Hand-over after the visit to the grid operator, relay rooms of 220 kV substations

Staff now walk the rooms to read lamps, meters and switch positions. The operator wants a rail-mounted inspection robot that does this day and night. Expect 120 sets a year. A set is one robot with a straight length of rail, one 90 degree bend and two ceiling hangers.

**What is fixed**
- Their rail section: an aluminium I, 100 mm high and 80 wide, flanges 6, hollow web 20, with a slot for M8 T-nuts on top. Bends have a 500 mm radius at the middle line.
- Rail underside 2.8 m above the floor; ceiling 2.0 m above the rail's top.
- 24 V DC at one end of the rail, 220 W.
- No radio in the room, yet live pictures must reach the control desk.

**What it must do**
- Bring its cameras level with instruments from 0.5 to 2.0 m above the floor, and get from top to bottom in 30 s.
- Look all round, and at least 80 degrees up and down.
- Carry 1.5 kg of sensors.
- Travel at 1 m/s on the straight and pass the bends.
- When parked, leave 2.0 m of headroom. Cable trays leave it a way 300 mm wide, centred on the rail.

**Safety**
- Somebody will walk into the cameras at their lowest point. A 50 N push there must neither bring the robot down nor leave anything bent.
- A power cut must not let anything drop.
- There must be a stop button on the robot.
- Outer covers must be rated UL 94 V-0.

**Other limits**
- Robot no heavier than 20 kg, so that two fitters can hang it.
- Indoors, dry, 5 to 40 °C.
- Factory cost near 10,000 dollars a set. They compare us with the wages of one inspector, so this matters.

---

**1. What the room asks**

The cameras must get 2.8 - 0.5 = 2.3 m below the rail, yet the parked robot may hang only 0.8 m below it. The worst load is the 50 N push on the lowered cameras. They end 2.555 m below the rail, so the push makes 50 x 2.555 = 128 N m about it.

**2. Reaching down without a mast in the way**

- A one-piece mast needs at least 1.5 m of length. Only 0.8 m is free below the rail, and a mast that rises beside the rail hangs off centre.
- A head on bare ropes parks well, but it swings and turns when pushed.
- I choose telescopic columns of round tube, lowered by weight and raised by rope.

Round tubes turn in each other, so there are two columns, 120 apart. They stand in line along the rail, which leaves room for the drum on one side and the boards on the other. The body is 190 wide.

Each column has one fixed tube and nine moving ones, 60 down to 24 in steps of 4. The tubes are 296 to 352 long. Overlap is 2.5 diameters, 140 at the top joint and 60 at the last. They run out 2,916 - 900 = 2,016 for a stroke of 2,000. Fewer, longer tubes would also fit the headroom; I prefer the shallow body and pay in pieces.

The tubes are aluminium 6063-T6, honed and ground, with 0.1 of play on the diameter. They run on acetal rings and bushes. These are slit, because a 56 mm ring grows about 0.7 round its length over 35 K.

**3. A hoist that cannot let go**

Tubes, platform, head and payload put about 8 kg on the ropes. The rope runs at a radius of 22.15, so the drum needs 8 x 9.81 x 0.02215 = 1.7 N m. The 60 W geared servo gives 5 N m rated and is limited to 9. At 260 degrees a second the stroke takes 20 s.

- A toothed belt from motor to drum would be cheaper, but a torn belt drops the head past the motor's brake. Steel gears of 20, 47, 47 and 40 teeth join them instead.
- On a drum that stays in place each rope would wander 29 mm, with its sheave only 61 above: about 13 degrees each way, enough to climb out of the groove. So a fixed screw shifts the drum by 2 mm a turn, the pitch of its grooves.

The two 1.5 mm ropes end on springs of 6.4 N/mm under the platform. A length error of 1 mm between them then shifts only about 3 N.

**4. Round a 500 mm bend**

A rigid frame with axles 164 apart would stray 82² / (2 x 500) = 6.7 mm from the middle line. Two bogies swivel instead. The bend turns them asin(82/500) = 9.4 degrees, and they have room for 10.

In the bend the outer wheels run 13% farther than the inner ones, so only one wheel is driven. Its share of the weight is about 44 N, which grips with 26 N at a friction of 0.6; accelerating at 1 m/s² alone takes about 20. A sprung roller under the upper flange therefore presses it down: 58 N x 41/14 = 170 N, for about 100 N of grip. The 100 W servo with its 8:1 worm box gives 65 N, and 85 at its peak.

The rail section itself would strain 40/500 = 8% if bent. The bend is built from two 6 mm strips cut to shape, with posts between them.

**5. Staying on the rail when pushed**

Counter rollers under the flange keep the wheels down. Roller and opposite wheel are 58 apart across the rail, so 128 N m, less the help of the weight, puts about 1,050 N on one roller of each bogie. The driven wheel then carries 1,050 + 90 + 170 = 1.3 kN.

A 6000 bearing at the side plate's face, 16.5 from the tread's middle, would take 1.3 x 33.5/17 = 2.6 kN. I recess the hub, so the inner bearing stands 5.5 from the tread's middle, with the other 17 behind it: 1.3 x 22.5/17 = 1.7 kN, and about 1.9 with the belt's peak pull, against a static rating of 1.96. Steel lugs over the flange catch the robot if an axle breaks.

The push also pulls each swivel endwise with 64 N m / 0.04 m plus the weight, or 1.7 kN. Two 6901 ball bearings would fit there, but ones so small should take a quarter of their static 1.46 kN that way, or 0.37 each. The swivels turn only 10 degrees, so I give them plain bronze bushes, each standing on a 20 mm steel washer. On 122 mm² that makes 14 MPa, and 56 if the body leans on a quarter of it.

**6. Looking round**

Pan and tilt share one design of gear unit: a NEMA 14 stepper, a worm and a 60-tooth bronze wheel. It gives 0.09 x 60 x 0.35 = 1.9 N m. The payload 30 mm off its axis would ask 0.44. The lead angle of 3.3 degrees holds without current. A slip ring lets the head turn without end.

**7. Power and pictures without radio**

Eight hours at 220 W is 1.8 kWh, or more than 10 kg of battery. A three-pole conductor rail on the web feeds the robot instead, and a power-line modem sends the pictures over the same copper. A small battery holds up controllers, modem and cameras, but no motor. Coiled cords round the ropes feed the head.

**8. Covers that pay for their moulds**

At 120 sets, ten different covers would need ten moulds. Every moulded cover also fits the other side or end, so five moulds each make 240 pieces a year in ABS V0. Only the fittings differ. The cost aim decides this, and the shared gear unit too.

**Making**
- Milled 6061: top plate, beams, cheeks, pinch lever, gear housings.
- Laser-cut, then bored and drilled in jigs: end plates, floor plate, chassis, head cheek. These stay flat.
- Turned: drum, hubs, axles, collars, flanges, swivel bushes. Running seats are cut in one chucking where the shape allows.
- Hobbed: hoist gears in C45 with hardened teeth; worm wheels in phosphor bronze.
- Moulded: covers with draft, and tyres onto their hubs.
- Bought: motors, drives, ball spline, belt, bearings, slip ring, cameras, modem, conductor rail.

**Assembly and service**
1. Build both bogies and hang the top plate on their swivel pins.
2. Fit the travel motor and cross shaft. Push on both pulleys with the belt round them, for it does not pass their flanges.
3. Build the hoist between the end plates, then add its gears.
4. Nest the tubes and bolt both columns to the floor plate, with their feet on a gauge bar.
5. Add platform and head, and level the platform at the rope nuts.
6. Wire through the open front. The front shell's leads are coiled, so it can be plugged in while it stands off.
7. Slide the robot on at the open rail end, then bolt on the buffers.

**Check against the brief**
- Instruments at 0.5 to 2.0 m: met; camera axis 0.25 to 2.24 m above the floor.
- Top to bottom in 30 s: met, 20 s.
- View: all round and down met, with endless pan and 90 degrees of tilt. Up missed: the tilt turns 90 degrees, but across the rail the platform hides what lies above atan(89/72) = 51 degrees, and 20 degrees aslant of that what lies above atan(89/104) = 41. Along the rail the lowered cameras, 80 off the middle, look past the platform's side at 72, with part of the picture cut off. Small fixed cameras that look up past the platform's edges must cover the rest, though without a thermal picture; their number, wiring and cost have to be worked out.
- Payload 1.5 kg: met, 1.7 of 5 N m.
- Speed: met by the drive's rating, 1.2 m/s. With the head lowered it is held to 0.3.
- Bends: swivel room met, 9.4 degrees and 0.4 of guide play against 10; grip to be tested. Where the flange gap is 1 mm wider it falls to about 75 N, under the motor's peak.
- Headroom: met, 2.18 m with the pods at their worst tilt.
- 300 mm way: met; the turning head sweeps about 120 each side, and 127 toward the inside of the bend.
- 50 N push: missed by the columns' sum, the rest to be tested. The wheel bearings come within 3% of their static rating, and must be checked for dents afterwards. Midway between the columns, the push puts about 460 N on a top guide, with an estimated 110 MPa as the tube ovalises. But a camera sits 80 off the middle, and a push across the rail there loads the nearer column with up to 50 x 140/120 = 58 N instead of 25. That makes about 1,060 N and 250 MPa, where 6063-T6 yields at 170 to 215. The upper tubes need thicker walls, or the pan drive a clutch that slips first. Tyres, swivels, pan drive, bend and hangers need the test too.
- Power cut: met; both brakes close and the worms hold. Through 70:1 the hoist's brake sees 1.7/70 = 0.024 N m, an eighth of its motor's torque.
- Stop button: met, with the cord to be tested. The one on the body is 2.7 m up and needs steps, so a second sits on the platform's end, 143 above the head's underside, in reach whenever the head is low enough to touch anyone. Switching the rail off from the floor does the same. The second button makes six cores in one column cord. At 0.8 each, round a filler, they measure 2.4; a sheath of 0.3 keeps the cord at 3 mm, for a thicker coil would not go into the raised column. Whether the coil still closes well with so thin a sheath must be tried.
- V-0 covers: met by the bare ABS grade; the painted shields are to be tested.
- 220 W: met by the controller's limits, to be measured. The line is laid out for 11 A, or 264 W, with short peaks of 16 A, or 384 W, which is more than the operator gives. So travel may draw 4.5 A from the supply, the hoist 2, and pan and tilt 1; with 1 for the electronics that is 8.5 A, or 204 W. The other 16 W serve stop relays and brakes, and the battery charges only while the drives stand. With a motor three quarters efficient, travel keeps 108 x 0.78 x 0.75 = 63 N at 1 m/s, where accelerating takes about 20, and the hoist needs 1.7 N m x 4.5 rad/s = 8 W at the drum. The robot therefore starts no slower. The limits must be set before it runs on the operator's supply.
- Pictures over the conductors, and 5 to 40 °C: to be tested. The desk also needs a second modem at the rail's feed.
- Day and night: the rail feeds the robot without charging stops, and two lamps light the zoom camera's view. How long ropes, tyres and collector shoes last has to be tested.
- 20 kg: about 18 estimated, to be weighed. The set with rail and hangers is budgeted at 42 kg; a sum of the pieces comes nearer 46.
- Cost: not costed. Whether a set comes near 10,000 dollars stays open until every piece is priced. Shared moulds, one gear unit and one driven wheel serve it.

Trade-offs I accept: the lowered cameras can be pushed about 14 mm within the tubes' play, and some 22 more across the rail before the counter rollers bear. The bend has no hanger within its curve, and may sag about 6 mm under the robot.

**Open points**

The model that follows does not have these changes yet.
- Upward cameras: they hold up its release.
- Thicker upper tubes or a pan clutch: so does this choice.
- Modem at the rail's feed: to be chosen with the robot's own.

design.py (build123d, millimetres) builds the pieces and their assembly, and ends with product, the parts list, where each made piece names the folder of its shop programs. Its other words: bodies: what moves as one, the first standing still; joins: how the copies of a body hold; joints: a tree, each at 0 in the pose drawn; stops: copies that meet at the end of a range; couples: gears, screws, belts and cables; followers: pushed along until they touch; springs: their two ends; cables: drawn only; order: each copy with the way it comes from, and how far; show: about six seconds of the product at work; stands: false if it is held, hung or bolted down; mounted: what a wall, door or bench holds; yearly: how many are made in a year; spec: the ratings, loads, sizes and flows of such a product; drives: what moves each axis; tools: tool points with their payload. Part 1 of 5:

FILE: design.py
"""Rail-hung inspection robot: two bogies, a rope lift in twin telescopic columns, and a pan-tilt camera head.

Heights are measured from the underside of the rail, x along it from the middle of the robot, y across it.
"""
import functools
import math
from typing import NamedTuple

from build123d import *


# ---------------------------------------------------------------- sizes

# Rail and hangers
RAIL_H, RAIL_W, FLANGE, WEB = 100, 80, 6, 20
VOID_W, VOID_TOP = 10.4, 83  # hollow of the web
SLOT_MOUTH, SLOT_W, SLOT_LIP, SLOT_H = 8.4, 14, 4, 10  # slot for M8 T-nuts
RAIL_START, RAIL_END = -1500, 270  # one length of a line that runs on through the room
T_NUT_H = 7.3
BEND_R, LEAD_IN, RUN_OUT = 500, 145, 320
POST_L, POST_ANGLES, POST_SCREW = 40, (15, 45, 75), 12
SPLICE_T, SPLICE_IN = 10, 60
HANGER_X = -1090
BEND_HANGER = 90  # the next hanger, past the bend
HANGER_L = 2000
HANGER_SLEEVE = 35.8  # inside the galvanised tube, round each bolt
HANGER_W, HANGER_WALL, HANGER_GAP, HANGER_END = 40, 2, 8, 1100
UPPER_TUBE_W, UPPER_TUBE_START, HANGER_JOINT = 45, 820, (850, 1050)
HANGER_PITCH, HANGER_SLOT_L, HANGER_SLOT_W, HANGER_FIRST_SLOT = 50, 30, 9, 600
CEILING_W, CEILING_T, ANCHOR_PITCH = 120, 6, 90
FOOT_L, FOOT_W, FOOT_H, FOOT_T, FOOT_TOP, FOOT_HEEL = 130, 46.4, 56, 3, 44, 14
FOOT_SCREW, FOOT_BOLTS = 45, [(x, z) for z in (18, 46) for x in (-9, 9)]
POLE_Z, POLE_PITCH, CONDUCTOR_H, CONDUCTOR_T, CONDUCTOR_START = 78.5, 8, 25, 8, -1455
CLIP_L, CLIP_H, CLIP_BACK, CLIP_X, FEED_SCREW = 24, 30, 3, (-1350, -840, -330, 180), -20
TAG_X = (-1100, -600, -82)
BUFFER_X, BUFFER_D, BUFFER_L, BUFFER_STUD = -1470, 28, 60, 10  # 40 of stroke takes the 13 J of full speed
STOP_W, STOP_H, STOP_BACK, STOP_FACE = 30, 50, 15, 25  # the block that carries a buffer
LIMIT_STRIP, LIMIT_Y, LIMIT_AHEAD = (200, 12, 2), -33, 155  # opens the limit switch this far ahead of a buffer

# Bogies
PIVOT_X, SWIVEL = 82, 10  # the bend takes 9.5 degrees
WHEEL_D, WHEEL_W, WHEEL_Y, HUB_D, TYRE_EDGE, TYRE_SQUEEZE = 60, 15, 23, 48, 1, 0.15
WHEEL_Z = FLANGE + WHEEL_D / 2
AXLE_D, AXLE_END, BOSS_D = 10, 70.7, 13.5
BEARING_GAP, HUB_WEB, HUB_BOSS_D, HUB_RECESS_D = 9, 6, 15, 35  # the inner bearing of each axle stands inside its wheel
KEY_W, KEY_L, KEYSEAT, KEYWAY = 3, 8, 1.8, 6.4  # DIN 6885 on a 10 mm shaft
HUB_KEY_Y, PULLEY_KEY_Y, PULLEY_Y, PULLEY_L = 27.5, 64, 57, 14
BEAM_Z, BEAM_T, BEAM_HALF, BEAM_TAIL = -15, 12, 44, -103
CHEEK_Y, CHEEK_T, CHEEK_HALF, CHEEK_TOP, CHEEK_SCREW, LIP = 43, 14, 25, 91, 15, 2
CHEEK_BOSS_D, CHEEK_BOSS_L, CHEEK_NECK, CHEEK_SHOULDER = 32, 13, (-14, 20), (-33, 50)
ROLLER_X, ROLLER_Y, TOP_ROLLER_Y, SPACER_L = 36, 49.9, 51, 3  # 0.8 of play on the straight, 0.5 in the bend
LUG_T, LUG_SCREWS = 4, (21, 36)
NOSE_Y, NOSE_ROOT, NOSE_TIP = 38, 15, 36  # two notches in the outer end of each beam take its counter rollers
COUNTER_D, COUNTER_W, COUNTER_X, COUNTER_GAP, COUNTER_FLOAT, COUNTER_PIN = 15.2, 20, 28, 0.5, 0.3, (6, 50)  # the gap passes a thick flange or a rail joint
COUNTER_Z = -COUNTER_GAP - COUNTER_D / 2
BEARER_AT, BEARER_D, BEARER_PLAY = (14, 40), 8, 0.05
PINCH_PIVOT, PINCH_Y, PINCH_T, PINCH_ARM_Z, PINCH_TAB = (14, 72.5), 33.1, 9.8, (77, 81.5), 12
SPRING_X, SPRING_D, SPRING_WIRE, SPRING_COILS, SPRING_FREE = -27, 9.4, 1.3, 10, 38  # 58 N fitted, 170 N at the pinch roller
TRAVEL_TEETH, BELT_PITCH, BELT_L, BELT_W, BELT_T, BELT_SET = 30, 3, 288, 9, 1.2, 1.5  # the gearbox slides this far each way to tension the belt
BELT_CENTRES = (BELT_L - TRAVEL_TEETH * BELT_PITCH) / 2
CROSS_Z, GEARBOX_HALF, SLEEVE_HALF = -39, 20, 22
CROSS_X = -math.sqrt(BELT_CENTRES ** 2 - (WHEEL_Z - CROSS_Z) ** 2)
GEARBOX_SCREWS = [(x, y) for x in (-30, 10) for y in (-13, 13)]
TRAVEL_AXIS, TRAVEL_CAP_D = -18, 38
TRAVEL_LEAD_Z, TRAVEL_LEAD_ANGLE = -101, 130  # the lead leaves the motor aslant, between column and battery, for the motor swings with its bogie
PIN_D, PIN_HEAD, PIN_WASHER, SWIVEL_BUSH = 15, 20, (20, 10.5, 2), (24, 12)  # a push on the lowered head pulls each swivel endwise with 1.7 kN

# Frame and winch
FRAME_HALF, END_T = 104, 8
TOP_Z, TOP_T, TOP_HALF, TOP_WAIST = -32, 15, 46, 43  # the waist clears the pulley of the steering bogie
FLOOR_Z, FLOOR_T, FLOOR_HALF = -190, 8, 76
TOP_SCREWS, TOP_DOWELS, FLOOR_SCREWS = (-30, 30), (-18, 18), (-64, -42, 42, 64)
DOWEL_SLOT_L, DOWEL_SLOT_W = 6, 4.03  # in each end plate, for an ISO 2338 pin of 4
SHELL_SIDE_SCREW, SHELL_FLOOR_SCREW = (54, -30), (78, 69)
DRUM_Y, DRUM_Z, DRUM_X, DRUM_D, DRUM_L, DRUM_WAIST = 57, -100, -101, 44, 165, 36
DRUM_LANDS, GROOVE_PITCH, GROOVE_FLOOR, GROOVE_DEPTH, GROOVE_START = ((8, 45), (128, 165)), 2, 1, 0.6, 1.4
ROPE_D, ROPE_BALL_D, BALL_POCKET_D = 1.5, 4.8, 5  # a ball, swaged on the rope's end, lies in a pocket of the drum
ANCHOR_D, ANCHOR_W, ANCHOR_COLLAR_D, ANCHOR_COLLAR_L = 33.6, 2, 40, 8  # the bed by which the rope leaves the pocket is too narrow for the ball
ANCHOR_SCREW, ANCHOR_SCREW_ANGLE, ROPE_WASHER = 4.6, 12, (9, 3.2, 0.8)  # the washer shuts the pocket, and takes none of the pull
ROPE_TURNS = 17  # on the drum when raised; the stroke takes 14.4
ROPE_PER_DEGREE = math.pi * (DRUM_D - 2 * GROOVE_DEPTH + ROPE_D) / 360
TRAVERSE_D, TRAVERSE_L, TRAVERSE_PILOT, TRAVERSE_PCD, NUT_D, NUT_L = 20, 58, 24, 34, 26, 16
THREAD_PLAY = 0.08  # off the traverse screw, and as much out of its nut, which closes by 0.02 in the drum
KEEPER_D, KEEPER_R, KEEPER_ANGLES, KEEPER_SPIGOT = 6, 26.3, (60, 120, 240, 300), (4, 6)  # 0.4 over the ropes, less than a groove is deep
SPLINE_D, SPLINE_NUT_D, SPLINE_PCD = 10, 21, 32
LIFT_MOTOR_PCD, LIFT_MOTOR_PILOT, LIFT_SHAFT_D = 35, 26, 8
GEAR_MODULE, PINION_TEETH, IDLER_TEETH, DRUM_TEETH, GEAR_LINE = 1, 20, 47, 40, 22.5  # the train falls from the drum to the motor at this angle
GEAR_GAP, GEAR_FACE, GEAR_HUB_D, GEAR_L, GEAR_BACKLASH = 2, 8, 16, 22, 0.08
GEAR_BLEND = 0.5  # between hub and hardened rim
GEAR_KEY_W, GEAR_KEY_L, GEAR_KEYSEAT, GEAR_KEYWAY = 2, 14, 1.2, 5  # DIN 6885 on an 8 mm shaft
IDLER_HUB_D, IDLER_GAP, IDLER_PIN_D, IDLER_PIN_HEAD = 32, 0.5, 13, 17
IDLER_RELIEF_D, IDLER_RELIEF_W = 26.4, 1  # the run-out at the bottom of its ground seat
SHEAVE_D, SHEAVE_PITCH, SHEAVE_W, SHEAVE_Z = 38, 35, 8, -39
BLOCK_X, BLOCK_T, BLOCK_H, BLOCK_SCREWS = 66, 10, 16, (26, 35)  # screwed on from below, so that the side bearers run on an unbroken face
SLACK_Y, SLACK_Z, SLACK_T, SLACK_HOLES = 51, -58, 10.3, ((-5.15, 11.1), (5.15, -11.1))  # V3 microswitch
HOME_R, HOME_SCREW = 17, 13  # over the moving tubes only
CLIP_BORE, CLIP_REACH, CLIP_T = 6.5, 9, 1.5
TOP_CLIPS = [((84, -24), 0), ((84, 39), 0), ((-84, -24), 180), ((-84, 39), 180), ((-38, -28), 0), ((-38, 28), 0)]  # screw, and the way to the loop
FLOOR_CLIPS = [((-86, -52), 180), ((-86, 52), 180)]
PANEL_T, PANEL_SCREWS = 3, (-92, -32, 92)
MAIN_BOARD, MAIN_BOARD_AT, MAIN_BOARD_HOLES = (118, 80), (-41, -81), [(x, y) for x in (-55, 55) for y in (-36, 36)]
MAIN_PLUGS = {"collector": (-48, 17), "travel drive": (-46, -3), "lift drive": (-46, -22), "battery": (-22, -36), "main switch": (-8, -36),
              "rear sensor": (-37, 35), "slack switch 2": (-28, 35), "column supply": (-17, 26), "proximity": (-6, 35), "tag reader": (3, 26),
              "limit switch": (14, 35), "slack switch 1": (23, 35), "lamp": (32, 35), "front sensor": (42, 35), "column data": (51, 26),
              "modem": (55, 12), "network": (47, 11), "stop button": (41, -36)}
MODEM_SIZE, MODEM_AT, MODEM_SCREWS, SOCKET_DEPTH = (76, 54, 22), (60, -93), ((-32, 21), (32, -21)), 4
DRIVE_SIZE, DRIVE_Y, DRIVE_Z, DRIVE_SCREW = (66, 54, 20), 35, -153, 27
BATTERY_Y, BATTERY_SCREW = 62, 59
BOARD_T, STANDOFF_L = 1.6, 10

# Mouldings: draft in degrees, and the gap between two halves
DRAFT, SEAM_GAP = 1, 0.3
TAPER = math.tan(math.radians(DRAFT))

# Body skin: height, half length, half depth
BODY_WALL, BODY_EDGE, TONGUE, FACET, NOTCH_HALF, NOTCH_Z = 3, 6, 88, 13, 62, -10
BODY_BOTTOM, BODY_TOP = FLOOR_Z - BODY_WALL - FLOOR_HALF * TAPER, 98
BODY_ROWS = [(BODY_BOTTOM, 139, 86), (-150, 142, 88.5), (-90, 146, 90.5), (-22, 148, 91), (40, 145, 90), (BODY_TOP, 139, 88)]
SHIELD_FRONT, SHIELD_CROWN_Z, SHIELD_CROWN_R, SHIELD_WALL, SHIELD_DRAFT = 95, -30, 2700, 2.5, 2
SHIELD_OUTLINE = [(TONGUE, -194, 5), (TONGUE + 1, -88, 85), (143, -23, 16), (138, 101, 16)]
SHIELD_SCREWS, SHIELD_SEAT = [(x * side, z) for x, z in ((116, 72), (116, -4), (60, -122)) for side in (-1, 1)], 80
BUTTON_Z, BUTTON_PANEL = -94, (90.4, 94.6)
BUTTON_NUT_D, BUTTON_ROOM = 27, 32  # the nut clamps the shield alone, through a wider hole in the shell
BUTTON_DEPTH, MAIN_SWITCH_DEPTH, LAMP_DEPTH = (20, 26), (30, 42), 20  # behind the panel's face: the body, and its terminals with their plug
SERVICE_COIL_D, SERVICE_TURNS = 12, 12  # in each lead of the front shell, which can be held 150 off while they are plugged in
LAMP_Z, LAMP_Y, SONAR_Y = -80, 0, -36
LAMP_TAB, EAR_T, EAR_TIP = 32, 2.2, 47

# Columns
COLUMN_X, COLUMN_D, TUBE_STEP, TUBE_WALL, STAGES = 60, 60, 4, 1.5, 9
TUBE_TOP, COLLAR_H, RING_H, BUSH_H, LAND, RING_GROOVE = -60, 7, 8, 8, 2, 0.45
TUBE_SKIM = 0.3  # on the diameter: ground off each tube that runs in a bush, and honed out of each in which rings run
RING_PLAY = 0.1  # on the diameter; the tubes' anodising takes 0.05 of it
OVERLAP_DIAMETERS, RING_SLIT, BUSH_SLIT = 2.5, 2, 4  # what a run-out tube keeps in the one round it, and the gap in each ring and bush
COLUMN_FLANGE_D, COLUMN_PCD, COLUMN_HUB, COLUMN_FLANGE_T = 86, 76, 66, 5
COLUMN_FOOT_D, COLUMN_FOOT_BORE, COLUMN_FOOT_H, COLUMN_FOOT_SPIGOT, COLUMN_FOOT_PCD = 36, 19, 8.5, 16, 28
ADJUSTER_D, ADJUSTER_L, ADJUSTER_THREAD, SWAGE_D, SWAGE_L = 4, 38, 20, 6, 18  # each rope can be let out or taken up by 4
ROPE_SPRING_D, ROPE_SPRING_COILS, ROPE_SPRING_FREE, ROPE_SPRING_L = 11, 5, 22, 17  # 6.4 N/mm, and 32 N as the raised head hangs
ROPE_GIVE, SPRING_SEAT_T = 4, 1.5  # a rope's end can move this far each way
CORD_D, COIL_D, COIL_TURNS, COIL_TOP = 3, 17, 106, -56  # a coiled cord in each column: 5.7 m of cable, drawn out to 41% of that at full stroke
SADDLE_R, ANCHOR_EARS, MANDREL_BORE, MANDREL_END = 12, (10, -22), 7, -72  # where a cord hangs from the top plate
TAIL_R, TAIL_ANGLE, TAIL_CLIP_R = 7.7, -30, 23  # where it leaves the column's foot
STROKE = 2000

# Platform
PLATFORM_L, PLATFORM_W, PLATFORM_H, PLATFORM_TOP, PLATFORM_CORNER, PLATFORM_EDGE, WALL = 220, 144, 48, -418, 10, 3, 2.5
DOME = (33, 29, 20)  # over the leads of the slip ring: radius below, radius above, height
HATCH_W, HATCH_H, HATCH_TOP, HATCH_T, HATCH_CORNER, HATCH_SCREW = 120, 44, 22, 1, 6, (45, 61)
PLATFORM_SCREW, VENTS = (96, 61), [(x, y) for x in (-90, -84, -78, -72) for y in (-54, -46)]
CHASSIS_L, CHASSIS_W, CHASSIS_T = 210, 134, 4
CHASSIS_TOP = PLATFORM_TOP - WALL
HEAD_BOARD, HEAD_BOARD_Y, HEAD_BOARD_HOLES = (176, 36), -48, [(-84, 0), (-28, -13.5), (28, -13.5), (84, 0)]
HEAD_PLUGS = {"column supply": (-68, -13), "tilt motor": (-53, -13), "head signals": (-40, -13), "head network": (-17, -13), "pan encoder": (-4, -12),
              "rear sensor": (8, -12), "front sensor": (19, -12), "stop button": (38, -12), "pan motor": (55, -12), "column data": (70, -13)}
END_SENSOR_Y, END_BUTTON_Y, END_SENSOR_Z = -45, -20, -26

# Worm gear unit of pan and tilt: z along the output, x along the worm
MODULE, WHEEL_TEETH, WORM_D, WHEEL_FACE, BACKLASH, WORM_TIP = 0.8, 60, 14, 6, 0.08, 0.6
WORM_Y, WORM_LEAD = (MODULE * WHEEL_TEETH + WORM_D) / 2, math.pi * MODULE
LEAD_ANGLE = math.degrees(math.atan(MODULE / WORM_D))
WORM_HALF, WORM_HUB, WORM_END, WORM_SCREW, WORM_BEARING = 9, 11.5, 29, 21, -24
UNIT_HALF, UNIT_MOTOR, UNIT_BACK, UNIT_TOP, UNIT_SPLIT, LID_T = 28, 32, 49, 18, -16, 3
CAVITY_D, CAVITY, TUNNEL_D, SHAFT_D, SHAFT_SHOULDER, SHAFT_SCREW = 51, (-10, 9), 17, 15, 19, 6
UNIT_SCREWS = [(-23, -23), (23, -23), (-12, 44.5), (12, 44.5)]
STEPPER_W, STEPPER_L, STEPPER_PITCH, STEPPER_PILOT = 35.2, 34, 26, 22  # NEMA 14
READER_Y, READER_SCREW, LOCK_NUT_Z, END_FLOAT = -21.5, 6.5, 23, 0.5
FLOATING_SEAT, STOP_PIN_R, STOP_PIN_ANGLE = 28.02, 18.5, 105.4  # the pins meet at 93 degrees of tilt
PAN_UNIT_Z = CHASSIS_TOP - CHASSIS_T - UNIT_TOP

# Head and pods
HEAD_W, HEAD_D, HEAD_TOP, HEAD_BOTTOM, HEAD_EDGE, TILT_Z = 72, 140, -470, -587, 7, -555
HEAD_PLATE_Z, HEAD_PLATE_T, HEAD_PLATE_HALF, HEAD_CHEEK_T = -485, 8, 63, 6
PAN_FLANGE_D, PAN_FLANGE_T, PAN_PCD, PAN_PILOT, PAN_BORE = 38, 4, 29, 16, 9
HEAD_CHEEK_SCREWS, HEAD_SHELL_SCREW, HEAD_TIE, DOWN_SENSOR_Y = (-42, -24, 24, 42), 10, (27.5, -578), 56
SWITCH_SIZE, SWITCH_AT, SWITCH_SCREW, TIE_D = (28, 50, 14), (-47, 32), 21, 6
SLIP_RING_D, SLIP_RING_L, SLIP_RING_SCREW, ROTOR_D, ROTOR_TOP = 12.5, 27, 11.5, 6, -407
STAY_T, STAY_R, STAY_POST, STAY_HOLE = 2, 23, 14, 9
TILT_END, TILT_END_D, TILT_BORE, FLAT, CAMERA_FEET = 57, 12, 8, 0.6, 5
POD_X, POD_SKIRT, POD_W, POD_L, POD_H, POD_CORNER, POD_EDGE = 52, 2, 55, 115, 63, 7, 5
POD_PLATE_T, POD_HUB_D, POD_HUB_L, POD_SCREW, CAMERA_SCREW = 6, 26, 11, 40, (24, 14)
WINDOW_D, WINDOW_T, WINDOW_Z, LIGHT_Y = 30, 1.5, 28, 20
DETECTOR_SIZE, DETECTOR_X = (12, 36, 30), -47

# ---------------------------------------------------------------- ways to draw

PX, PY, PZ, NX, NY, NZ = (1, 0, 0), (0, 1, 0), (0, 0, 1), (-1, 0, 0), (0, -1, 0), (0, 0, -1)
CUT = Mode.SUBTRACT
SIDES = (1, -1)
PITCH = {3: 0.5, 4: 0.7, 5: 0.8, 6: 1, 8: 1.25}
CLEARANCE = {3: 3.4, 4: 4.5, 5: 5.5, 6: 6.6, 8: 9}
POINT = 0.3  # depth of a 118 degree drill point, in diameters


def put(at, z=PZ, x=None):
    """A place whose z axis points along z."""
    return Location(Plane(at, x_dir=x, z_dir=z))


def polar(r, degrees):
    return r * math.cos(math.radians(degrees)), r * math.sin(math.radians(degrees))


def about(centre, points):
    return [(centre[0] + u, centre[1] + v) for u, v in points]


def ring_of(pcd, count, first=45):
    return [polar(pcd / 2, first + 360 * k / count) for k in range(count)]


def outline(points, plane=Plane.XY):
    """A sketch through corners (u, v) or (u, v, radius)."""
    with BuildSketch(plane) as sketch:
        corners = [p[:2] for p in points]
        turning = sum(a[0] * b[1] - a[1] * b[0] for a, b in zip(corners, corners[1:] + corners[:1]))
        Polygon(*(corners if turning > 0 else corners[::-1]), align=None)
        for u, v, radius in (p for p in points if len(p) > 2 and p[2]):
            fillet(sketch.vertices().sort_by_distance((u, v, 0))[0], radius)
    return sketch.sketch


def box_corners(u, v, radius=0):
    return [(u[0], v[0], radius), (u[1], v[0], radius), (u[1], v[1], radius), (u[0], v[1], radius)]


def both_ways(half):
    return -half, half


def mirrored(points):
    """The right half of an outline, and its mirror image."""
    return [*points, *((-p[0], *p[1:]) for p in reversed(points))]


def prism(points, start, end, plane=Plane.XY, mode=Mode.ADD):
    extrude(outline(points, plane.offset(start)), end - start, dir=plane.z_dir, mode=mode)


def block(x, y, z, radius=0, mode=Mode.ADD):
    prism(box_corners(sorted(x), sorted(y), radius), *sorted(z), mode=mode)


def rod(d, at, along, length, mode=Mode.ADD):
    add(Solid.make_cylinder(d / 2, length, Plane(at, z_dir=along)), mode=mode)


def boss(d, at, along, length, mode=Mode.ADD):
    """A moulded boss or cored hole: it widens from d by the draft."""
    add(Solid.make_cone(d / 2, d / 2 + length * TAPER, length, Plane(at, z_dir=along)), mode=mode)


def broken(steps):
    """The steps (diameter, z) of a turned face; a third number chamfers that corner."""
    points, out = [Vector(s[0] / 2, s[1]) for s in steps], []
    for k, (step, p) in enumerate(zip(steps, points)):
        if len(step) > 2:
            out += [p + (points[(k + way) % len(points)] - p).normalized() * step[2] for way in (-1, 1)]
        else:
            out.append(p)
    return [(round(p.X, 4), round(p.Y, 4)) for p in out]


def turned(steps, mode=Mode.ADD):
    """Revolves a closed run of steps about z."""
    revolve(outline(broken(steps), Plane.XZ), Axis.Z, mode=mode)


def sleeve(outside, bore, start, end, edge=0.3):
    return [(bore, start, edge), (outside, start, edge), (outside, end, edge), (bore, end, edge)]


class Bore(NamedTuple):
    """A drilled hole, with what is done to it afterwards."""
    at: Vector
    along: Vector
    d: float
    depth: float
    through: bool = True
    tap: float = 0
    ream: float = 0
    finished: float = 0
    sink: float = 0


def on_face(points, along, level):
    """Points (u, v) of the face at that level, u and v being the other two axes in their order."""
    k = [abs(c) for c in along].index(1)
    return [Vector(*p[:k], level, *p[k:2]) for p in points]


def plain(d, points, along, level, depth, through=True):
    return [Bore(p, Vector(along), d, depth, through) for p in on_face(points, along, level)]


def clear(m, points, along, level, depth, sunk=False):
    """Clearance holes for screws of size m; the countersink takes an ISO 10642 head."""
    return [b._replace(sink=2.24 * m * sunk) for b in plain(CLEARANCE[m], points, along, level, depth)]


def tapped(m, points, along, level, depth, through=False):
    drilled = depth + 2.5 * PITCH[m] * (not through)
    return [b._replace(tap=m, finished=depth) for b in plain(m - PITCH[m], points, along, level, drilled, through)]


def reamed(d, points, along, level, depth, through=True):
    return [b._replace(ream=d, finished=depth) for b in plain(d - 0.2, points, along, level, depth + 0.5 * (not through), through)]


def drill(bores):
    cutters = []
    for b in bores:
        wide, start = (b.tap or b.ream or b.d) / 2, -0.3 if b.sink else -0.01
        side = [(b.sink / 2 - start, start), (wide, b.sink / 2 - wide)] if b.sink else [(wide, start)]
        if b.through:
            side += [(wide, b.depth + 0.01), (0, b.depth + 0.01)]
        else:
            side += [(wide, b.finished), (b.d / 2, b.finished)] * bool(b.finished) + [(b.d / 2, b.depth), (0, b.depth + POINT * b.d)]
        section = Face(Wire.make_polygon([(r, 0, z) for r, z in [(0, start), *side]]))
        cutters.append(put(b.at, b.along) * Solid.revolve(section, 360, Axis.Z))
    add(cutters, mode=CUT)


def thread(d, pitch, start, end, male=False):
    return {"male": male, "d": d, "pitch": pitch, "from": list(start), "to": list(end)}


def threads(bores):
    return [thread(b.tap, PITCH[b.tap], b.at, b.at + b.along * b.finished) for b in bores if b.tap]


def screwed(frames, bores, lift=0):
    """The places of the screws that go into these holes, their heads lifted off the face by lift."""
    return [frame * put(b.at - b.along * lift, -b.along) for frame in frames for b in bores]


# ---------------------------------------------------------------- standard parts

BEARINGS = {625: (5, 16, 5), 626: (6, 19, 6), 698: (8, 19, 6), 6000: (10, 26, 8), 6902: (15, 28, 7)}
SEAT_D = {number: outside - 0.01 for number, (_, outside, _) in BEARINGS.items()}  # M7
HEADS = {"ISO4762": {3: (5.5, 3), 4: (7, 4), 5: (8.5, 5), 6: (10, 6), 8: (13, 8)},
         "ISO7380": {3: (5.7, 1.65), 4: (7.6, 2.2), 5: (9.5, 2.75), 6: (10.5, 3.3), 8: (14, 4.4)}}


@functools.cache
def make_screw(name):
    standard, size = name.split()
    d, length = (float(v) for v in size.lstrip("M").split("x"))
    tip = [(0, -length), (d, -length, 0.12 * d)]
    with BuildPart() as screw:
        if standard == "TAPPING":
            top = 2.4
            turned([(0, -length), (0.6, -length), (d, 2.3 - length), (d, 0), (5.5, 0), (5.5, top, 1), (0, top)])
        elif standard in HEADS:
            head, top = HEADS[standard][d]
            crown = [(head, top, 0.1 * d)] if standard == "ISO4762" else [(head, 0.15 * top), (0.8 * head, 0.65 * top), (0.45 * head, top)]
            turned([*tip, (d, 0), (head, 0), *crown, (0, top)])
        else:
            top = 0
            turned([*tip, *([(d, -0.62 * d), (2.24 * d, 0)] if standard == "ISO10642" else [(d, 0)]), (0, 0)])
        with BuildSketch(Plane.XY.offset(top)):
            RegularPolygon((0.44 if standard == "ISO4762" else 0.29) * d, 6)
        extrude(amount=-0.4 * d, mode=CUT)
    return screw.part


@functools.cache
def make_nut(d, flats, height, collar=0):
    with BuildPart() as nut:
        with BuildSketch():
            RegularPolygon(flats / 2, 6, major_radius=False)
        extrude(amount=height + collar)
        edge = min(0.08 * flats, height / 3)
        crown = [(0.94 * flats, height), (0.8 * flats, height + collar)] * bool(collar)
        turned([(d, 0), (flats, 0), (1.2 * flats, edge), (1.2 * flats, height - edge), (flats, height), *crown, (d, height + collar)], Mode.INTERSECT)
    return nut.part


@functools.cache
def make_ring(outside, bore, height):
    with BuildPart() as ring:
        rod(outside, (0, 0, 0), PZ, height)
        rod(bore, (0, 0, 0), PZ, height, CUT)
    return ring.part


@functools.cache
def make_inner_ring(number):
    bore, outside, width = BEARINGS[number]
    shoulder = bore + 0.32 * (outside - bore)
    with BuildPart() as ring:
        turned([(bore, 0, 0.3), (shoulder, 0), (shoulder, width), (bore, width, 0.3)])
    return ring.part


@functools.cache
def make_outer_ring(number):
    bore, outside, width = BEARINGS[number]
    inside = bore + 0.32 * (outside - bore) + 0.5  # balls and sunk seals are drawn as part of this ring
    with BuildPart() as ring:
        turned([(inside, 0), (outside, 0, 0.3), (outside, width, 0.3), (inside, width)])
    return ring.part


@functools.cache
def make_pin(d, length):
    with BuildPart() as pin:
        turned([(0, 0), (d, 0, 0.4), (d, length, 0.4), (0, length)])
    return pin.part


@functools.cache
def make_shoulder_screw(d, length, m, thread_l):
    """ISO 7379; the head bears on z = 0."""
    head, top = {5: (9, 4), 8: (13, 5.5)}[d]
    with BuildPart() as screw:
        turned([(0, -length - thread_l), (m, -length - thread_l, 0.5), (m, -length), (d - 0.03, -length), (d - 0.03, 0), (head, 0), (head, top, 0.4), (0, top)])
        with BuildSketch(Plane.XY.offset(top)):
            RegularPolygon(0.29 * d, 6)
        extrude(amount=-0.5 * top, mode=CUT)
    return screw.part


def slot(z, length, width, y=0):
    """The outline of a slot along a shaft, in a plane y off its axis."""
    with BuildSketch(Plane.XZ.offset(-y)) as sketch:
        with Locations((0, z)):
            SlotOverall(length, width, rotation=90)
    return sketch.sketch


def keyseat(z, mode):
    extrude(slot(z, KEY_L, KEY_W, AXLE_D / 2 - KEYSEAT), KEY_W, dir=PY, mode=mode)


def keyway(start, end):
    block(both_ways(KEY_W / 2), (0, KEYWAY), (start, end), mode=CUT)


def make_key():
    with BuildPart() as key:
        keyseat(0, Mode.ADD)
    return key.part


def pulley_d(teeth):
    return teeth * BELT_PITCH / math.pi - 0.76  # GT3, 3 mm pitch


def toothed(teeth, start, width):
    """The toothed barrel of a timing pulley between its two flanges."""
    with BuildSketch(Plane.XY.offset(start + 1)) as barrel:
        Circle(pulley_d(teeth) / 2)
        with PolarLocations(pulley_d(teeth) / 2 - 0.3, teeth):
            Circle(0.9, mode=CUT)
    extrude(barrel.sketch, width)
    for z in (start, start + 1 + width):
        rod(pulley_d(teeth) + 4, (0, 0, z), PZ, 1)


def make_belt():
    """A timing belt by its back, from a pulley at the origin to a like one on x."""
    with BuildPart() as belt:
        with BuildSketch():
            with Locations((BELT_CENTRES / 2, 0)):
                SlotCenterToCenter(BELT_CENTRES, pulley_d(TRAVEL_TEETH) + 2 * BELT_T)
                SlotCenterToCenter(BELT_CENTRES, pulley_d(TRAVEL_TEETH), mode=CUT)
        extrude(amount=BELT_W / 2, both=True)
    return belt.part


# ---------------------------------------------------------------- rail

def on_bend(degrees, beyond=0):
    """A place on the middle line of the bend, x along the rail."""
    return Pos(RAIL_END + LEAD_IN, -BEND_R) * Rot(0, 0, -degrees) * Pos(beyond, BEND_R)


def spots(places):
    return [(p.position.X, p.position.Y) for p in places]


RAIL_SECTION = mirrored([
    (RAIL_W / 2, 0), (RAIL_W / 2, FLANGE), (WEB / 2, FLANGE), (WEB / 2, RAIL_H - FLANGE), (RAIL_W / 2, RAIL_H - FLANGE), (RAIL_W / 2, RAIL_H),
    (SLOT_MOUTH / 2, RAIL_H), (SLOT_MOUTH / 2, RAIL_H - SLOT_LIP), (SLOT_W / 2, RAIL_H - SLOT_LIP), (SLOT_W / 2, RAIL_H - SLOT_LIP - SLOT_H)])
RAIL_VOID = [p[:2] for p in box_corners(both_ways(VOID_W / 2), (FLANGE, VOID_TOP))]
SPLICE_SCREWS = [(RAIL_END - x, z) for x in (15, 45) for z in (25, 60)]
RAIL_SPLICE_HOLES = clear(5, SPLICE_SCREWS, NY, WEB / 2, (WEB - VOID_W) / 2)
RAIL_HOLES = (RAIL_SPLICE_HOLES + clear(8, [(BUFFER_X, WHEEL_Z)], PY, -WEB / 2, WEB)
              + tapped(4, [(x, POLE_Z) for x in (CONDUCTOR_START + FEED_SCREW, *CLIP_X)], PY, -WEB / 2, (WEB - VOID_W) / 2, True))


def make_straight_rail():
    with BuildPart() as rail:
        prism(RAIL_SECTION, RAIL_START, RAIL_END, Plane.YZ)
        prism(RAIL_VOID, RAIL_START, RAIL_END, Plane.YZ, CUT)
        drill(RAIL_HOLES)
    return rail.part


POSTS = [*(on_bend(a) for a in POST_ANGLES), on_bend(90, BEND_HANGER)]
END_POST, SPLICE = on_bend(90, RUN_OUT - POST_L / 2), Pos(RAIL_END + POST_L / 2, 0)
HANGERS = [Pos(HANGER_X, 0, RAIL_H), on_bend(90, BEND_HANGER) * Pos(0, 0, RAIL_H)]
POST_SPOTS = spots(post * Pos(x, 0) for post in (SPLICE, *POSTS, END_POST) for x in both_ways(POST_SCREW))
LOWER_STRIP_HOLES = clear(5, POST_SPOTS, PZ, 0, FLANGE, True)
UPPER_STRIP_SCREWS = clear(5, POST_SPOTS, NZ, FLANGE, FLANGE, True)
UPPER_STRIP_HOLES = UPPER_STRIP_SCREWS + clear(8, spots(HANGERS[1] * Pos(x, 0) for x in both_ways(FOOT_SCREW)), NZ, FLANGE, FLANGE)


def along_bend(near, far, start=RAIL_END, run_out=RUN_OUT):
    """The corners of a strip that follows the bend between two offsets from its middle line."""
    x, end = RAIL_END + LEAD_IN + BEND_R, -BEND_R - run_out
    return [(start, near), (x + near, near, BEND_R + near), (x + near, end), (x + far, end), (x + far, far, BEND_R + far), (start, far)]


def bend_strip(holes):
    with BuildPart() as strip:
        prism(along_bend(*both_ways(RAIL_W / 2)), 0, FLANGE)
        drill(holes)
    return strip.part


def make_lower_strip():
    return bend_strip(LOWER_STRIP_HOLES)


def make_upper_strip():
    return bend_strip(UPPER_STRIP_HOLES)


POST_ENDS = [b for along, z in ((PZ, FLANGE), (NZ, RAIL_H - FLANGE)) for b in tapped(5, [(x, 0) for x in both_ways(POST_SCREW)], along, z, 12)]
POST_HOLES = POST_ENDS + tapped(4, [(0, POLE_Z)], PY, -WEB / 2, 8)
END_POST_HOLES = POST_ENDS + clear(8, [(0, WHEEL_Z)], PY, -WEB / 2, WEB)


def post(holes):
    with BuildPart() as part:
        block(both_ways(POST_L / 2), both_ways(WEB / 2), (FLANGE, RAIL_H - FLANGE))
        drill(holes)
    return part.part


def make_bend_post():
    return post(POST_HOLES)


def make_end_post():
    return post(END_POST_HOLES)


SPLICE_HOLES = POST_ENDS + tapped(5, [(x - RAIL_END - POST_L / 2, z) for x, z in SPLICE_SCREWS], NY, VOID_W / 2, SPLICE_T, True)


def make_splice():
    """The first post of the bend, with a tongue that lies against one wall of the hollow web."""
    root, tip, low, high = -POST_L / 2, -POST_L / 2 - SPLICE_IN, FLANGE + 0.5, VOID_TOP - 0.5
    with BuildPart() as splice:
        prism([(-root, FLANGE), (-root, RAIL_H - FLANGE), (root, RAIL_H - FLANGE), (root, high), (tip, high, 4), (tip, low, 4), (root, low),
               (root + 4, FLANGE)],
              -VOID_W / 2, SPLICE_T - VOID_W / 2, Plane.XZ)
        drill(SPLICE_HOLES)
    return splice.part


FOOT_BASE_HOLES = clear(8, [(x, 0) for x in both_ways(FOOT_SCREW)], NZ, FOOT_T, FOOT_T)
FOOT_SIDE_HOLES = clear(8, FOOT_BOLTS, PY, -FOOT_W / 2, FOOT_W)

# The hanger's length is set by the holes that its two bolts take.
HANGER_STEPS = range(HANGER_FIRST_SLOT, HANGER_END + 1, HANGER_PITCH)
HANGER_SLOTS = [z for z in HANGER_STEPS if z < UPPER_TUBE_START]
UPPER_TUBE_SLOTS = [z for z in HANGER_STEPS if z > UPPER_TUBE_START and z not in HANGER_JOINT]
HANGER_HOLES = (clear(8, FOOT_BOLTS, PY, -HANGER_W / 2, HANGER_W)
                + clear(8, [(0, z) for z in HANGER_STEPS if UPPER_TUBE_START < z < HANGER_END], NX, HANGER_W / 2, HANGER_W))
UPPER_TUBE_HOLES = clear(8, [(0, z) for z in HANGER_JOINT], NX, UPPER_TUBE_W / 2, UPPER_TUBE_W)


def make_hanger_foot():
    with BuildPart() as foot:
        for inset, mode in ((0, Mode.ADD), (FOOT_T, CUT)):
            half, radius = FOOT_W / 2 - inset, 2 * FOOT_T - inset
            prism(mirrored([(half, inset, radius), (half, FOOT_H)]), *both_ways(FOOT_L / 2), Plane.YZ, mode)
        prism(mirrored([(FOOT_L / 2, 0), (FOOT_L / 2, FOOT_HEEL), (FOOT_TOP / 2, FOOT_H)]), *both_ways(FOOT_W), Plane.XZ, Mode.INTERSECT)
        drill(FOOT_BASE_HOLES + FOOT_SIDE_HOLES)
    return foot.part


def hanger_slot(z):
    with BuildSketch(Plane.YZ) as sketch:
        with Locations((0, z)):
            SlotOverall(HANGER_SLOT_L, HANGER_SLOT_W, rotation=90)
    return sketch.sketch


def slotted_tube(width, start, end, slots, holes):
    with BuildPart() as tube:
        for inset, mode in ((0, Mode.ADD), (HANGER_WALL, CUT)):
            half = both_ways(width / 2 - inset)
            block(half, half, (start, end), 2 * HANGER_WALL - inset, mode)
        for z in slots:
            extrude(hanger_slot(z), width, both=True, mode=CUT)
        drill(holes)
    return tube.part


def make_hanger_tube():
    return slotted_tube(HANGER_W, HANGER_GAP, HANGER_END, HANGER_SLOTS, HANGER_HOLES)


def make_upper_tube():
    return slotted_tube(UPPER_TUBE_W, UPPER_TUBE_START, HANGER_L, UPPER_TUBE_SLOTS, UPPER_TUBE_HOLES)


def make_ceiling_plate():
    with BuildPart() as plate:
        block(both_ways(CEILING_W / 2), both_ways(CEILING_W / 2), (0, CEILING_T), 8)
        with GridLocations(ANCHOR_PITCH, ANCHOR_PITCH, 2, 2):
            Hole(11 / 2)  # M10 anchors
        Hole(12 / 2)  # vent
    return plate.part


def make_t_nut():
    with BuildPart() as nut:
        block(both_ways(11), both_ways(6.8), (-T_NUT_H, 0))
        Hole(8 / 2)
    return nut.part


CONDUCTOR_BACK = -WEB / 2 - CLIP_BACK
CONDUCTOR_FRONT = CONDUCTOR_BACK - CONDUCTOR_T
POLES = (-POLE_PITCH, 0, POLE_PITCH)
CLIP_HOLE = clear(4, [(0, 0)], PY, -CLIP_BACK, CLIP_BACK, True)


def make_conductor():
    """Three copper strips, each at the bottom of a slot in one PVC carrier."""
    with BuildPart() as conductor:
        prism(along_bend(CONDUCTOR_FRONT, CONDUCTOR_BACK, CONDUCTOR_START, RUN_OUT - POST_L), *both_ways(CONDUCTOR_H / 2))
        for z in POLES:
            prism(along_bend(CONDUCTOR_FRONT - 1, CONDUCTOR_FRONT + CONDUCTOR_T / 2, CONDUCTOR_START, RUN_OUT), z - 2, z + 2, mode=CUT)
    return conductor.part


def make_conductor_clip():
    with BuildPart() as clip:
        block(both_ways(CLIP_L / 2), (-CLIP_BACK - CONDUCTOR_T, 0), both_ways(CLIP_H / 2))
        block(both_ways(CLIP_L), (-CLIP_L, -CLIP_BACK), both_ways(CONDUCTOR_H / 2), mode=CUT)
        drill(CLIP_HOLE)
    return clip.part


FEED_HOLE = clear(4, [(FEED_SCREW, 0)], PY, CONDUCTOR_FRONT - 1, CLIP_BACK + CONDUCTOR_T + 1)


def make_feed_cap():
    with BuildPart() as cap:
        block((-28, 4), (CONDUCTOR_FRONT - 1, -WEB / 2), both_ways(CLIP_H / 2))
        block((0, 4), (CONDUCTOR_FRONT, CONDUCTOR_BACK), both_ways(CONDUCTOR_H / 2), mode=CUT)
        drill(FEED_HOLE)
    return cap.part


STOP_FOOT = FLANGE + 0.1 - WHEEL_Z
STOP_HOLES = clear(8, [(0, 0)], PY, -STOP_W / 2, STOP_W) + tapped(8, [(0, 0)], NX, STOP_FACE, BUFFER_STUD + 2)


def make_buffer_block():
    """Stands on the flange beside the web; the origin is on its bolt, level with the axles."""
    with BuildPart() as part:
        block((-STOP_BACK, STOP_FACE), both_ways(STOP_W / 2), (STOP_FOOT, STOP_FOOT + STOP_H))
        drill(STOP_HOLES)
    return part.part

def make_buffer():
    return lathe_piece([(0, -BUFFER_STUD), (8, -BUFFER_STUD, 0.8), (8, 0), (BUFFER_D, 0), (BUFFER_D, BUFFER_L, 1.5), (0, BUFFER_L)])


def make_limit_strip():
    with BuildPart() as strip:
        block(both_ways(LIMIT_STRIP[0] / 2), both_ways(LIMIT_STRIP[1] / 2), (-LIMIT_STRIP[2], 0))
    return strip.part


# ---------------------------------------------------------------- bogies

CHEEK_MID, CHEEK_OUT, BEAM_TOP = CHEEK_Y + CHEEK_T / 2, CHEEK_Y + CHEEK_T, BEAM_Z + BEAM_T
NOSE_HALF = NOSE_Y - COUNTER_W - 2 * COUNTER_FLOAT


def beam_end(side, *corners):
    """One end of a beam: the ears of its guide rollers, and between them these corners and their mirror image."""
    half = [(BEAM_HALF, CHEEK_OUT, 7), (BEAM_HALF, NOSE_Y, 7), *corners]
    return [(side * x, side * across * y, radius) for across in SIDES for x, y, radius in half[::across]]


BEAM_NOSE = [(NOSE_ROOT, NOSE_Y, 7), (NOSE_ROOT, NOSE_HALF, 7), (NOSE_TIP, NOSE_HALF, 3)]
IDLE_BEAM = beam_end(1, BEAM_NOSE[0]) + beam_end(-1, *BEAM_NOSE)
DRIVE_BEAM = beam_end(1, *BEAM_NOSE) + beam_end(-1, (34, GEARBOX_HALF, 8), (-BEAM_TAIL, GEARBOX_HALF, 5))
ROLLER_SPOTS = [(x, y) for y in (ROLLER_Y, -ROLLER_Y) for x in both_ways(ROLLER_X)]
BEAM_CHEEK_HOLES = clear(5, [(x, y) for y in (CHEEK_MID, -CHEEK_MID) for x in both_ways(CHEEK_SCREW)], PZ, 0, BEAM_T, True)
BEARER_SPOTS = [(u * BEARER_AT[0], v * BEARER_AT[1]) for u in SIDES for v in SIDES]
BEAM_HOLES = (BEAM_CHEEK_HOLES + tapped(6, ROLLER_SPOTS, NZ, BEAM_T, BEAM_T, True)
              + reamed(4, [(0, y) for y in both_ways(CHEEK_MID)] + BEARER_SPOTS, NZ, BEAM_T, BEAM_T) + reamed(PIN_D, [(0, 0)], NZ, BEAM_T, BEAM_T))
# The counter rollers sit at the outer end of each beam: driven, idle.
COUNTER_HOLES = [[b for side in SIDES for b in reamed(COUNTER_PIN[0], [(x, COUNTER_Z - BEAM_Z)], (0, -side, 0), side * CHEEK_OUT, COUNTER_PIN[1], False)]
                 for x in (COUNTER_X, -COUNTER_X)]
GEARBOX_SLOTS, SLOT_HEAD_W, SLOT_HEAD_DEPTH = [(CROSS_X + x, y) for x, y in GEARBOX_SCREWS], 8.4, 4
PIN_HEAD_T = 3


def belt_slot(at, width):
    with BuildSketch() as sketch:
        with Locations(at):
            SlotCenterToCenter(2 * BELT_SET, width)
    return sketch.sketch


def beam(corners, holes, slots=()):
    with BuildPart() as part:
        prism(corners, 0, BEAM_T)
        rod(PIN_HEAD + 1, (0, 0, BEAM_T), NZ, PIN_HEAD_T, CUT)
        for at in slots:
            extrude(belt_slot(at, CLEARANCE[4]), BEAM_T, mode=CUT)
            extrude(Pos(0, 0, BEAM_T) * belt_slot(at, SLOT_HEAD_W), -SLOT_HEAD_DEPTH, mode=CUT)
        drill(holes)
    return part.part


def make_drive_beam():
    return beam(DRIVE_BEAM, BEAM_HOLES + COUNTER_HOLES[0], GEARBOX_SLOTS)


def make_idle_beam():
    return beam(IDLE_BEAM, BEAM_HOLES + COUNTER_HOLES[1])


BEARER_T = BEAM_Z - TOP_Z - TOP_T - BEARER_PLAY
BEARER_STEPS = [(0, -BEARER_T), (BEARER_D, -BEARER_T, 0.4), (BEARER_D, 0), (4.08, 0), (4.08, 6, 0.4), (0, 6)]


def make_side_bearer():
    """Slides on the top plate, and takes the roll and pitch of the body off the swivel's bush."""
    return lathe_piece(BEARER_STEPS)


def seat(d, at, along, depth, lip_d, through):
    """A bearing's seat with a lead-in, and the hole in the lip behind it."""
    rod(d, at, along, depth, CUT)
    rod(lip_d, at, along, through, CUT)
    add(Solid.make_cone(d / 2 + 0.4, d / 2, 0.4, Plane(at, z_dir=along)), mode=CUT)


# The cheek's origin is on the axle, at its inner face. Its shoulder carries the spring of the pinch lever.
CHEEK_FOOT, CHEEK_HEAD, CHEEK_LIP, COLLECTOR_SCREW = BEAM_TOP - WHEEL_Z, CHEEK_TOP - WHEEL_Z, 22, 9
CHEEK_SEAT, SPRING_SEAT = 2 * BEARINGS[6000][2] + BEARING_GAP, CHEEK_SHOULDER[1] - WHEEL_Z
CHEEK_OUTLINE = [(CHEEK_HALF, CHEEK_FOOT), (CHEEK_HALF, 10, 10), (CHEEK_NECK[1], 24, 10), (CHEEK_NECK[1], CHEEK_HEAD, 3), (CHEEK_NECK[0], CHEEK_HEAD, 3),
                 (CHEEK_NECK[0], SPRING_SEAT, 6.5), (CHEEK_SHOULDER[0], SPRING_SEAT, 1), (CHEEK_SHOULDER[0], -2, 5), (-CHEEK_HALF, -14, 8), (-CHEEK_HALF, CHEEK_FOOT)]
CHEEK_SIDE_HOLES = clear(4, [(x, POLE_Z - WHEEL_Z) for x in both_ways(COLLECTOR_SCREW)], NY, CHEEK_T, CHEEK_T)
CHEEK_PIVOT_HOLE = tapped(6, [(PINCH_PIVOT[0], PINCH_PIVOT[1] - WHEEL_Z)], NY, CHEEK_T, CHEEK_T, True)
CHEEK_EDGE_HOLES = (tapped(5, [(x, CHEEK_T / 2) for x in both_ways(CHEEK_SCREW)], PZ, CHEEK_FOOT, 15)
                    + reamed(4, [(0, CHEEK_T / 2)], PZ, CHEEK_FOOT, 9, False)
                    + tapped(6, [(0, TOP_ROLLER_Y - CHEEK_Y)], NZ, CHEEK_HEAD, 13) + tapped(4, [(SPRING_X, CHEEK_T / 2)], NZ, SPRING_SEAT, 9.5)
                    + tapped(4, [(CHEEK_T / 2, z - WHEEL_Z) for z in LUG_SCREWS], NX, CHEEK_HALF, 7.2))


def make_bogie_cheek():
    with BuildPart() as cheek:
        prism(CHEEK_OUTLINE, -CHEEK_T, 0, Plane.XZ)
        rod(CHEEK_BOSS_D, (0, 0, 0), NY, CHEEK_BOSS_L)
        seat(SEAT_D[6000], (0, CHEEK_T, 0), NY, CHEEK_SEAT, CHEEK_LIP, CHEEK_T + CHEEK_BOSS_L)
        drill(CHEEK_SIDE_HOLES + CHEEK_PIVOT_HOLE + CHEEK_EDGE_HOLES)
    return cheek.part


# The pinch lever is drawn in the bogie's own x, y and z. Its roller stands over the drive wheel, under the upper flange.
PINCH_Z, PINCH_OUT, TAB_END = RAIL_H - FLANGE - BEARINGS[626][1] / 2, PINCH_Y + PINCH_T, CHEEK_OUT - 1
TAB_X = (SPRING_X - PINCH_TAB / 2, SPRING_X + PINCH_TAB / 2)
PINCH_OUTLINE = [(20.5, 66, 5), (20.5, 80, 8), (6, CHEEK_TOP, 8), (-8, CHEEK_TOP, 8), (TAB_X[1], PINCH_ARM_Z[1], 10), (TAB_X[0], PINCH_ARM_Z[1]),
                 (TAB_X[0], PINCH_ARM_Z[0]), (TAB_X[1], PINCH_ARM_Z[0], 10), (12, 66, 8)]
PINCH_HOLES = reamed(8, [PINCH_PIVOT], NY, PINCH_OUT, PINCH_T) + tapped(6, [(0, PINCH_Z)], NY, PINCH_OUT, PINCH_T, True)
PINCH_TAB_HOLE = plain(6.8, [(SPRING_X, CHEEK_MID)], NZ, PINCH_ARM_Z[1], PINCH_ARM_Z[1] - PINCH_ARM_Z[0])
PINCH_TAB_OUTLINE = box_corners((TAB_X[0], TAB_X[1] - 1.5), PINCH_ARM_Z)
SPRING_L = PINCH_ARM_Z[0] - CHEEK_SHOULDER[1]


def make_pinch_lever():
    with BuildPart() as lever:
        prism(PINCH_OUTLINE, -PINCH_OUT, -PINCH_Y, Plane.XZ)
        prism(PINCH_TAB_OUTLINE, -TAB_END, -PINCH_OUT, Plane.XZ)
        drill(PINCH_HOLES + PINCH_TAB_HOLE)
    return lever.part


def make_pinch_spring():
    return make_ring(SPRING_D, SPRING_D - 2 * SPRING_WIRE, SPRING_L)


LUG_HOLES = clear(4, [(CHEEK_MID, z) for z in LUG_SCREWS], NZ, LUG_T, LUG_T)


def make_catch_lug():
    """Reaches over the flange, and carries the robot if an axle breaks."""
    low, high = FLANGE + 4, FLANGE + 12
    with BuildPart() as lug:
        prism([(WHEEL_Y + 1, low, 2), (CHEEK_OUT, low, 2), (CHEEK_OUT, 43, 3), (CHEEK_Y, 43, 3), (CHEEK_Y, high, 3), (WHEEL_Y + 1, high, 2)], 0, LUG_T)
        drill(LUG_HOLES)
    return lug.part


AXLE_L = AXLE_END - WHEEL_Y
AXLE_STEPS = [(0, -2), (15, -2, 0.4), (15, 0), (AXLE_D, 0), (AXLE_D, AXLE_L, 0.5), (0, AXLE_L)]
AXLE_HOLE = tapped(4, [(0, 0)], NZ, AXLE_L, 10.5)
AXLE_KEYS = (HUB_KEY_Y - WHEEL_Y, PULLEY_KEY_Y - WHEEL_Y)


def make_axle():
    with BuildPart() as axle:
        turned(AXLE_STEPS)
        drill(AXLE_HOLE)
        for z in AXLE_KEYS:
            keyseat(z, CUT)
    return axle.part


CROSS_START = 0.3 - SLEEVE_HALF
CROSS_STEPS = [(0, CROSS_START), (AXLE_D, CROSS_START, 0.5), (AXLE_D, AXLE_END, 0.5), (0, AXLE_END)]
CROSS_HOLES = tapped(4, [(0, 0)], NZ, AXLE_END, 10.5) + tapped(4, [(0, 0)], PZ, CROSS_START, 10.5)
CROSS_KEYS = (0, PULLEY_KEY_Y)


def make_cross_shaft():
    with BuildPart() as shaft:
        turned(CROSS_STEPS)
        drill(CROSS_HOLES)
        for z in CROSS_KEYS:
            keyseat(z, CUT)
    return shaft.part


HUB_L, HUB_BORE = CHEEK_OUT - CHEEK_SEAT - WHEEL_Y, AXLE_D + 0.02
HUB_RIM = [(HUB_D, 0), (HUB_D, 6), (HUB_D - 2, 6), (HUB_D - 2, 9), (HUB_D, 9), (HUB_D, WHEEL_W)]  # the tyre is moulded into the groove
HUB_RECESS = [(HUB_RECESS_D, WHEEL_W, 0.3), (HUB_RECESS_D, HUB_WEB), (HUB_BOSS_D, HUB_WEB), (HUB_BOSS_D, HUB_L)]  # round the boss of the cheek
HUB_STEPS = [(HUB_BORE, 0, 0.6), *HUB_RIM, *HUB_RECESS, (HUB_BORE, HUB_L, 0.3)]


def make_wheel_hub():
    with BuildPart() as hub:
        turned(HUB_STEPS)
        keyway(0, HUB_L)
    return hub.part


TYRE_D = WHEEL_D + 2 * TYRE_SQUEEZE  # free; the robot's weight flattens it
TYRE_STEPS = [*HUB_RIM[::-1], (TYRE_D - 0.2, 0, TYRE_EDGE), (TYRE_D, WHEEL_W / 2), (TYRE_D - 0.2, WHEEL_W, TYRE_EDGE)]


def make_tyre():
    return lathe_piece(TYRE_STEPS)


def lathe_piece(steps):
    with BuildPart() as piece:
        turned(steps)
    return piece.part


AXLE_SPACER = sleeve(BOSS_D, AXLE_D + 0.2, 0, PULLEY_L, 0.2)
BEARING_SPACER = sleeve(BOSS_D, AXLE_D + 0.2, 0, BEARING_GAP, 0.2)
CROSS_SPACER = sleeve(12, AXLE_D + 0.2, 0, PULLEY_Y - SLEEVE_HALF, 0.1)
ROLLER_SPACER = sleeve(10, 6.2, 0, SPACER_L, 0.2)
COUNTER_ROLLER = sleeve(COUNTER_D, COUNTER_PIN[0] + 0.1, 0, COUNTER_W, 0.5)


def make_axle_spacer():
    return lathe_piece(AXLE_SPACER)


def make_bearing_spacer():
    """Lies between the inner rings on an axle, whose end screw clamps all three to the hub."""
    return lathe_piece(BEARING_SPACER)


def make_cross_spacer():
    return lathe_piece(CROSS_SPACER)


def make_roller_spacer():
    return lathe_piece(ROLLER_SPACER)


def make_counter_roller():
    """Runs on a pin that is held at both ends, and only when a wheel lifts. A 50 N push on the lowered head puts 1050 N on it:
    87 MPa on its tread, which marks neither acetal nor rail, and 9 MPa in its bore."""
    return lathe_piece(COUNTER_ROLLER)


# The swivel pin hangs from the top of the beam: a press seat, a journal, and a thread M10.
# A self-locking nut clamps a washer to the foot of the journal, and the bush in the top plate stands on that.
PIN_FOOT = TOP_Z - BEAM_TOP
PIN_NUT = PIN_FOOT - PIN_WASHER[2]
PIN_END = PIN_NUT - 13.5
PIN_STEPS = [(0, PIN_END), (10, PIN_END, 1), (10, PIN_NUT - 1), (8, PIN_NUT - 1), (8, PIN_NUT + 1), (10, PIN_NUT + 1), (10, PIN_FOOT),
             (PIN_D - 0.03, PIN_FOOT, 0.4), (PIN_D - 0.03, -BEAM_T), (PIN_D + 0.04, 1 - BEAM_T), (PIN_D + 0.04, -PIN_HEAD_T),
             (PIN_HEAD, -PIN_HEAD_T), (PIN_HEAD, 0, 0.4), (0, 0)]


def make_swivel_pin():
    return lathe_piece(PIN_STEPS)


def make_swivel_bush():
    """Plain, for it turns only 10 degrees; its lower face carries the robot on the pin's washer."""
    return lathe_piece(sleeve(SWIVEL_BUSH[0] + 0.04, PIN_D + 0.04, 0, SWIVEL_BUSH[1]))


def make_travel_pulley():
    with BuildPart() as pulley:
        rod(BOSS_D, (0, 0, 0), PZ, 2)
        toothed(TRAVEL_TEETH, 2, PULLEY_L - 4)
        Hole(AXLE_D / 2)
        keyway(0, PULLEY_L)
    return pulley.part


GEARBOX_HOLES = tapped(4, GEARBOX_SCREWS, NZ, BEAM_Z - CROSS_Z, 9.5)


def make_travel_motor():
    """Worm box, motor, brake and encoder; the origin is on the hollow output shaft."""
    half, axis = GEARBOX_HALF, TRAVEL_AXIS
    with BuildPart() as motor:
        prism([(axis - half, -half), (half, -half, 12), (half, BEAM_Z - CROSS_Z), (axis - half, BEAM_Z - CROSS_Z)], -half, half, Plane.XZ)
        block((axis - half, axis + half), (-half, half), (-half, -92), 5)
        rod(TRAVEL_CAP_D, (axis, 0, -92), NZ, 43)
        rod(18.4, (0, -half, 0), PY, 2 * half, CUT)
        drill(GEARBOX_HOLES)
    return motor.part


def make_travel_output():
    with BuildPart() as output:
        turned(sleeve(18, AXLE_D, -SLEEVE_HALF, SLEEVE_HALF))
        keyway(-SLEEVE_HALF, SLEEVE_HALF)
    return output.part


CHEEK_UNIT_HOLES = tapped(4, [(x, 0) for x in both_ways(COLLECTOR_SCREW)], NY, 0, 8)


def make_collector():
    """Three sprung carbon shoes in an insulating block."""
    reach = CHEEK_Y + CONDUCTOR_FRONT + CONDUCTOR_T / 2
    with BuildPart() as collector:
        block(both_ways(20), (-18, 0), both_ways(10.5), 2)
        for z in POLES:
            prism(mirrored([(12, -18), (12, 2 - reach), (9, -reach)]), z - 1.2, z + 1.2)
        drill(CHEEK_UNIT_HOLES)
    return collector.part


def make_rail_sensor():
    """The tag reader and the limit switch have one housing."""
    with BuildPart() as reader:
        block(both_ways(20), (-16, 0), both_ways(10.5), 3)
        drill(CHEEK_UNIT_HOLES)
    return reader.part
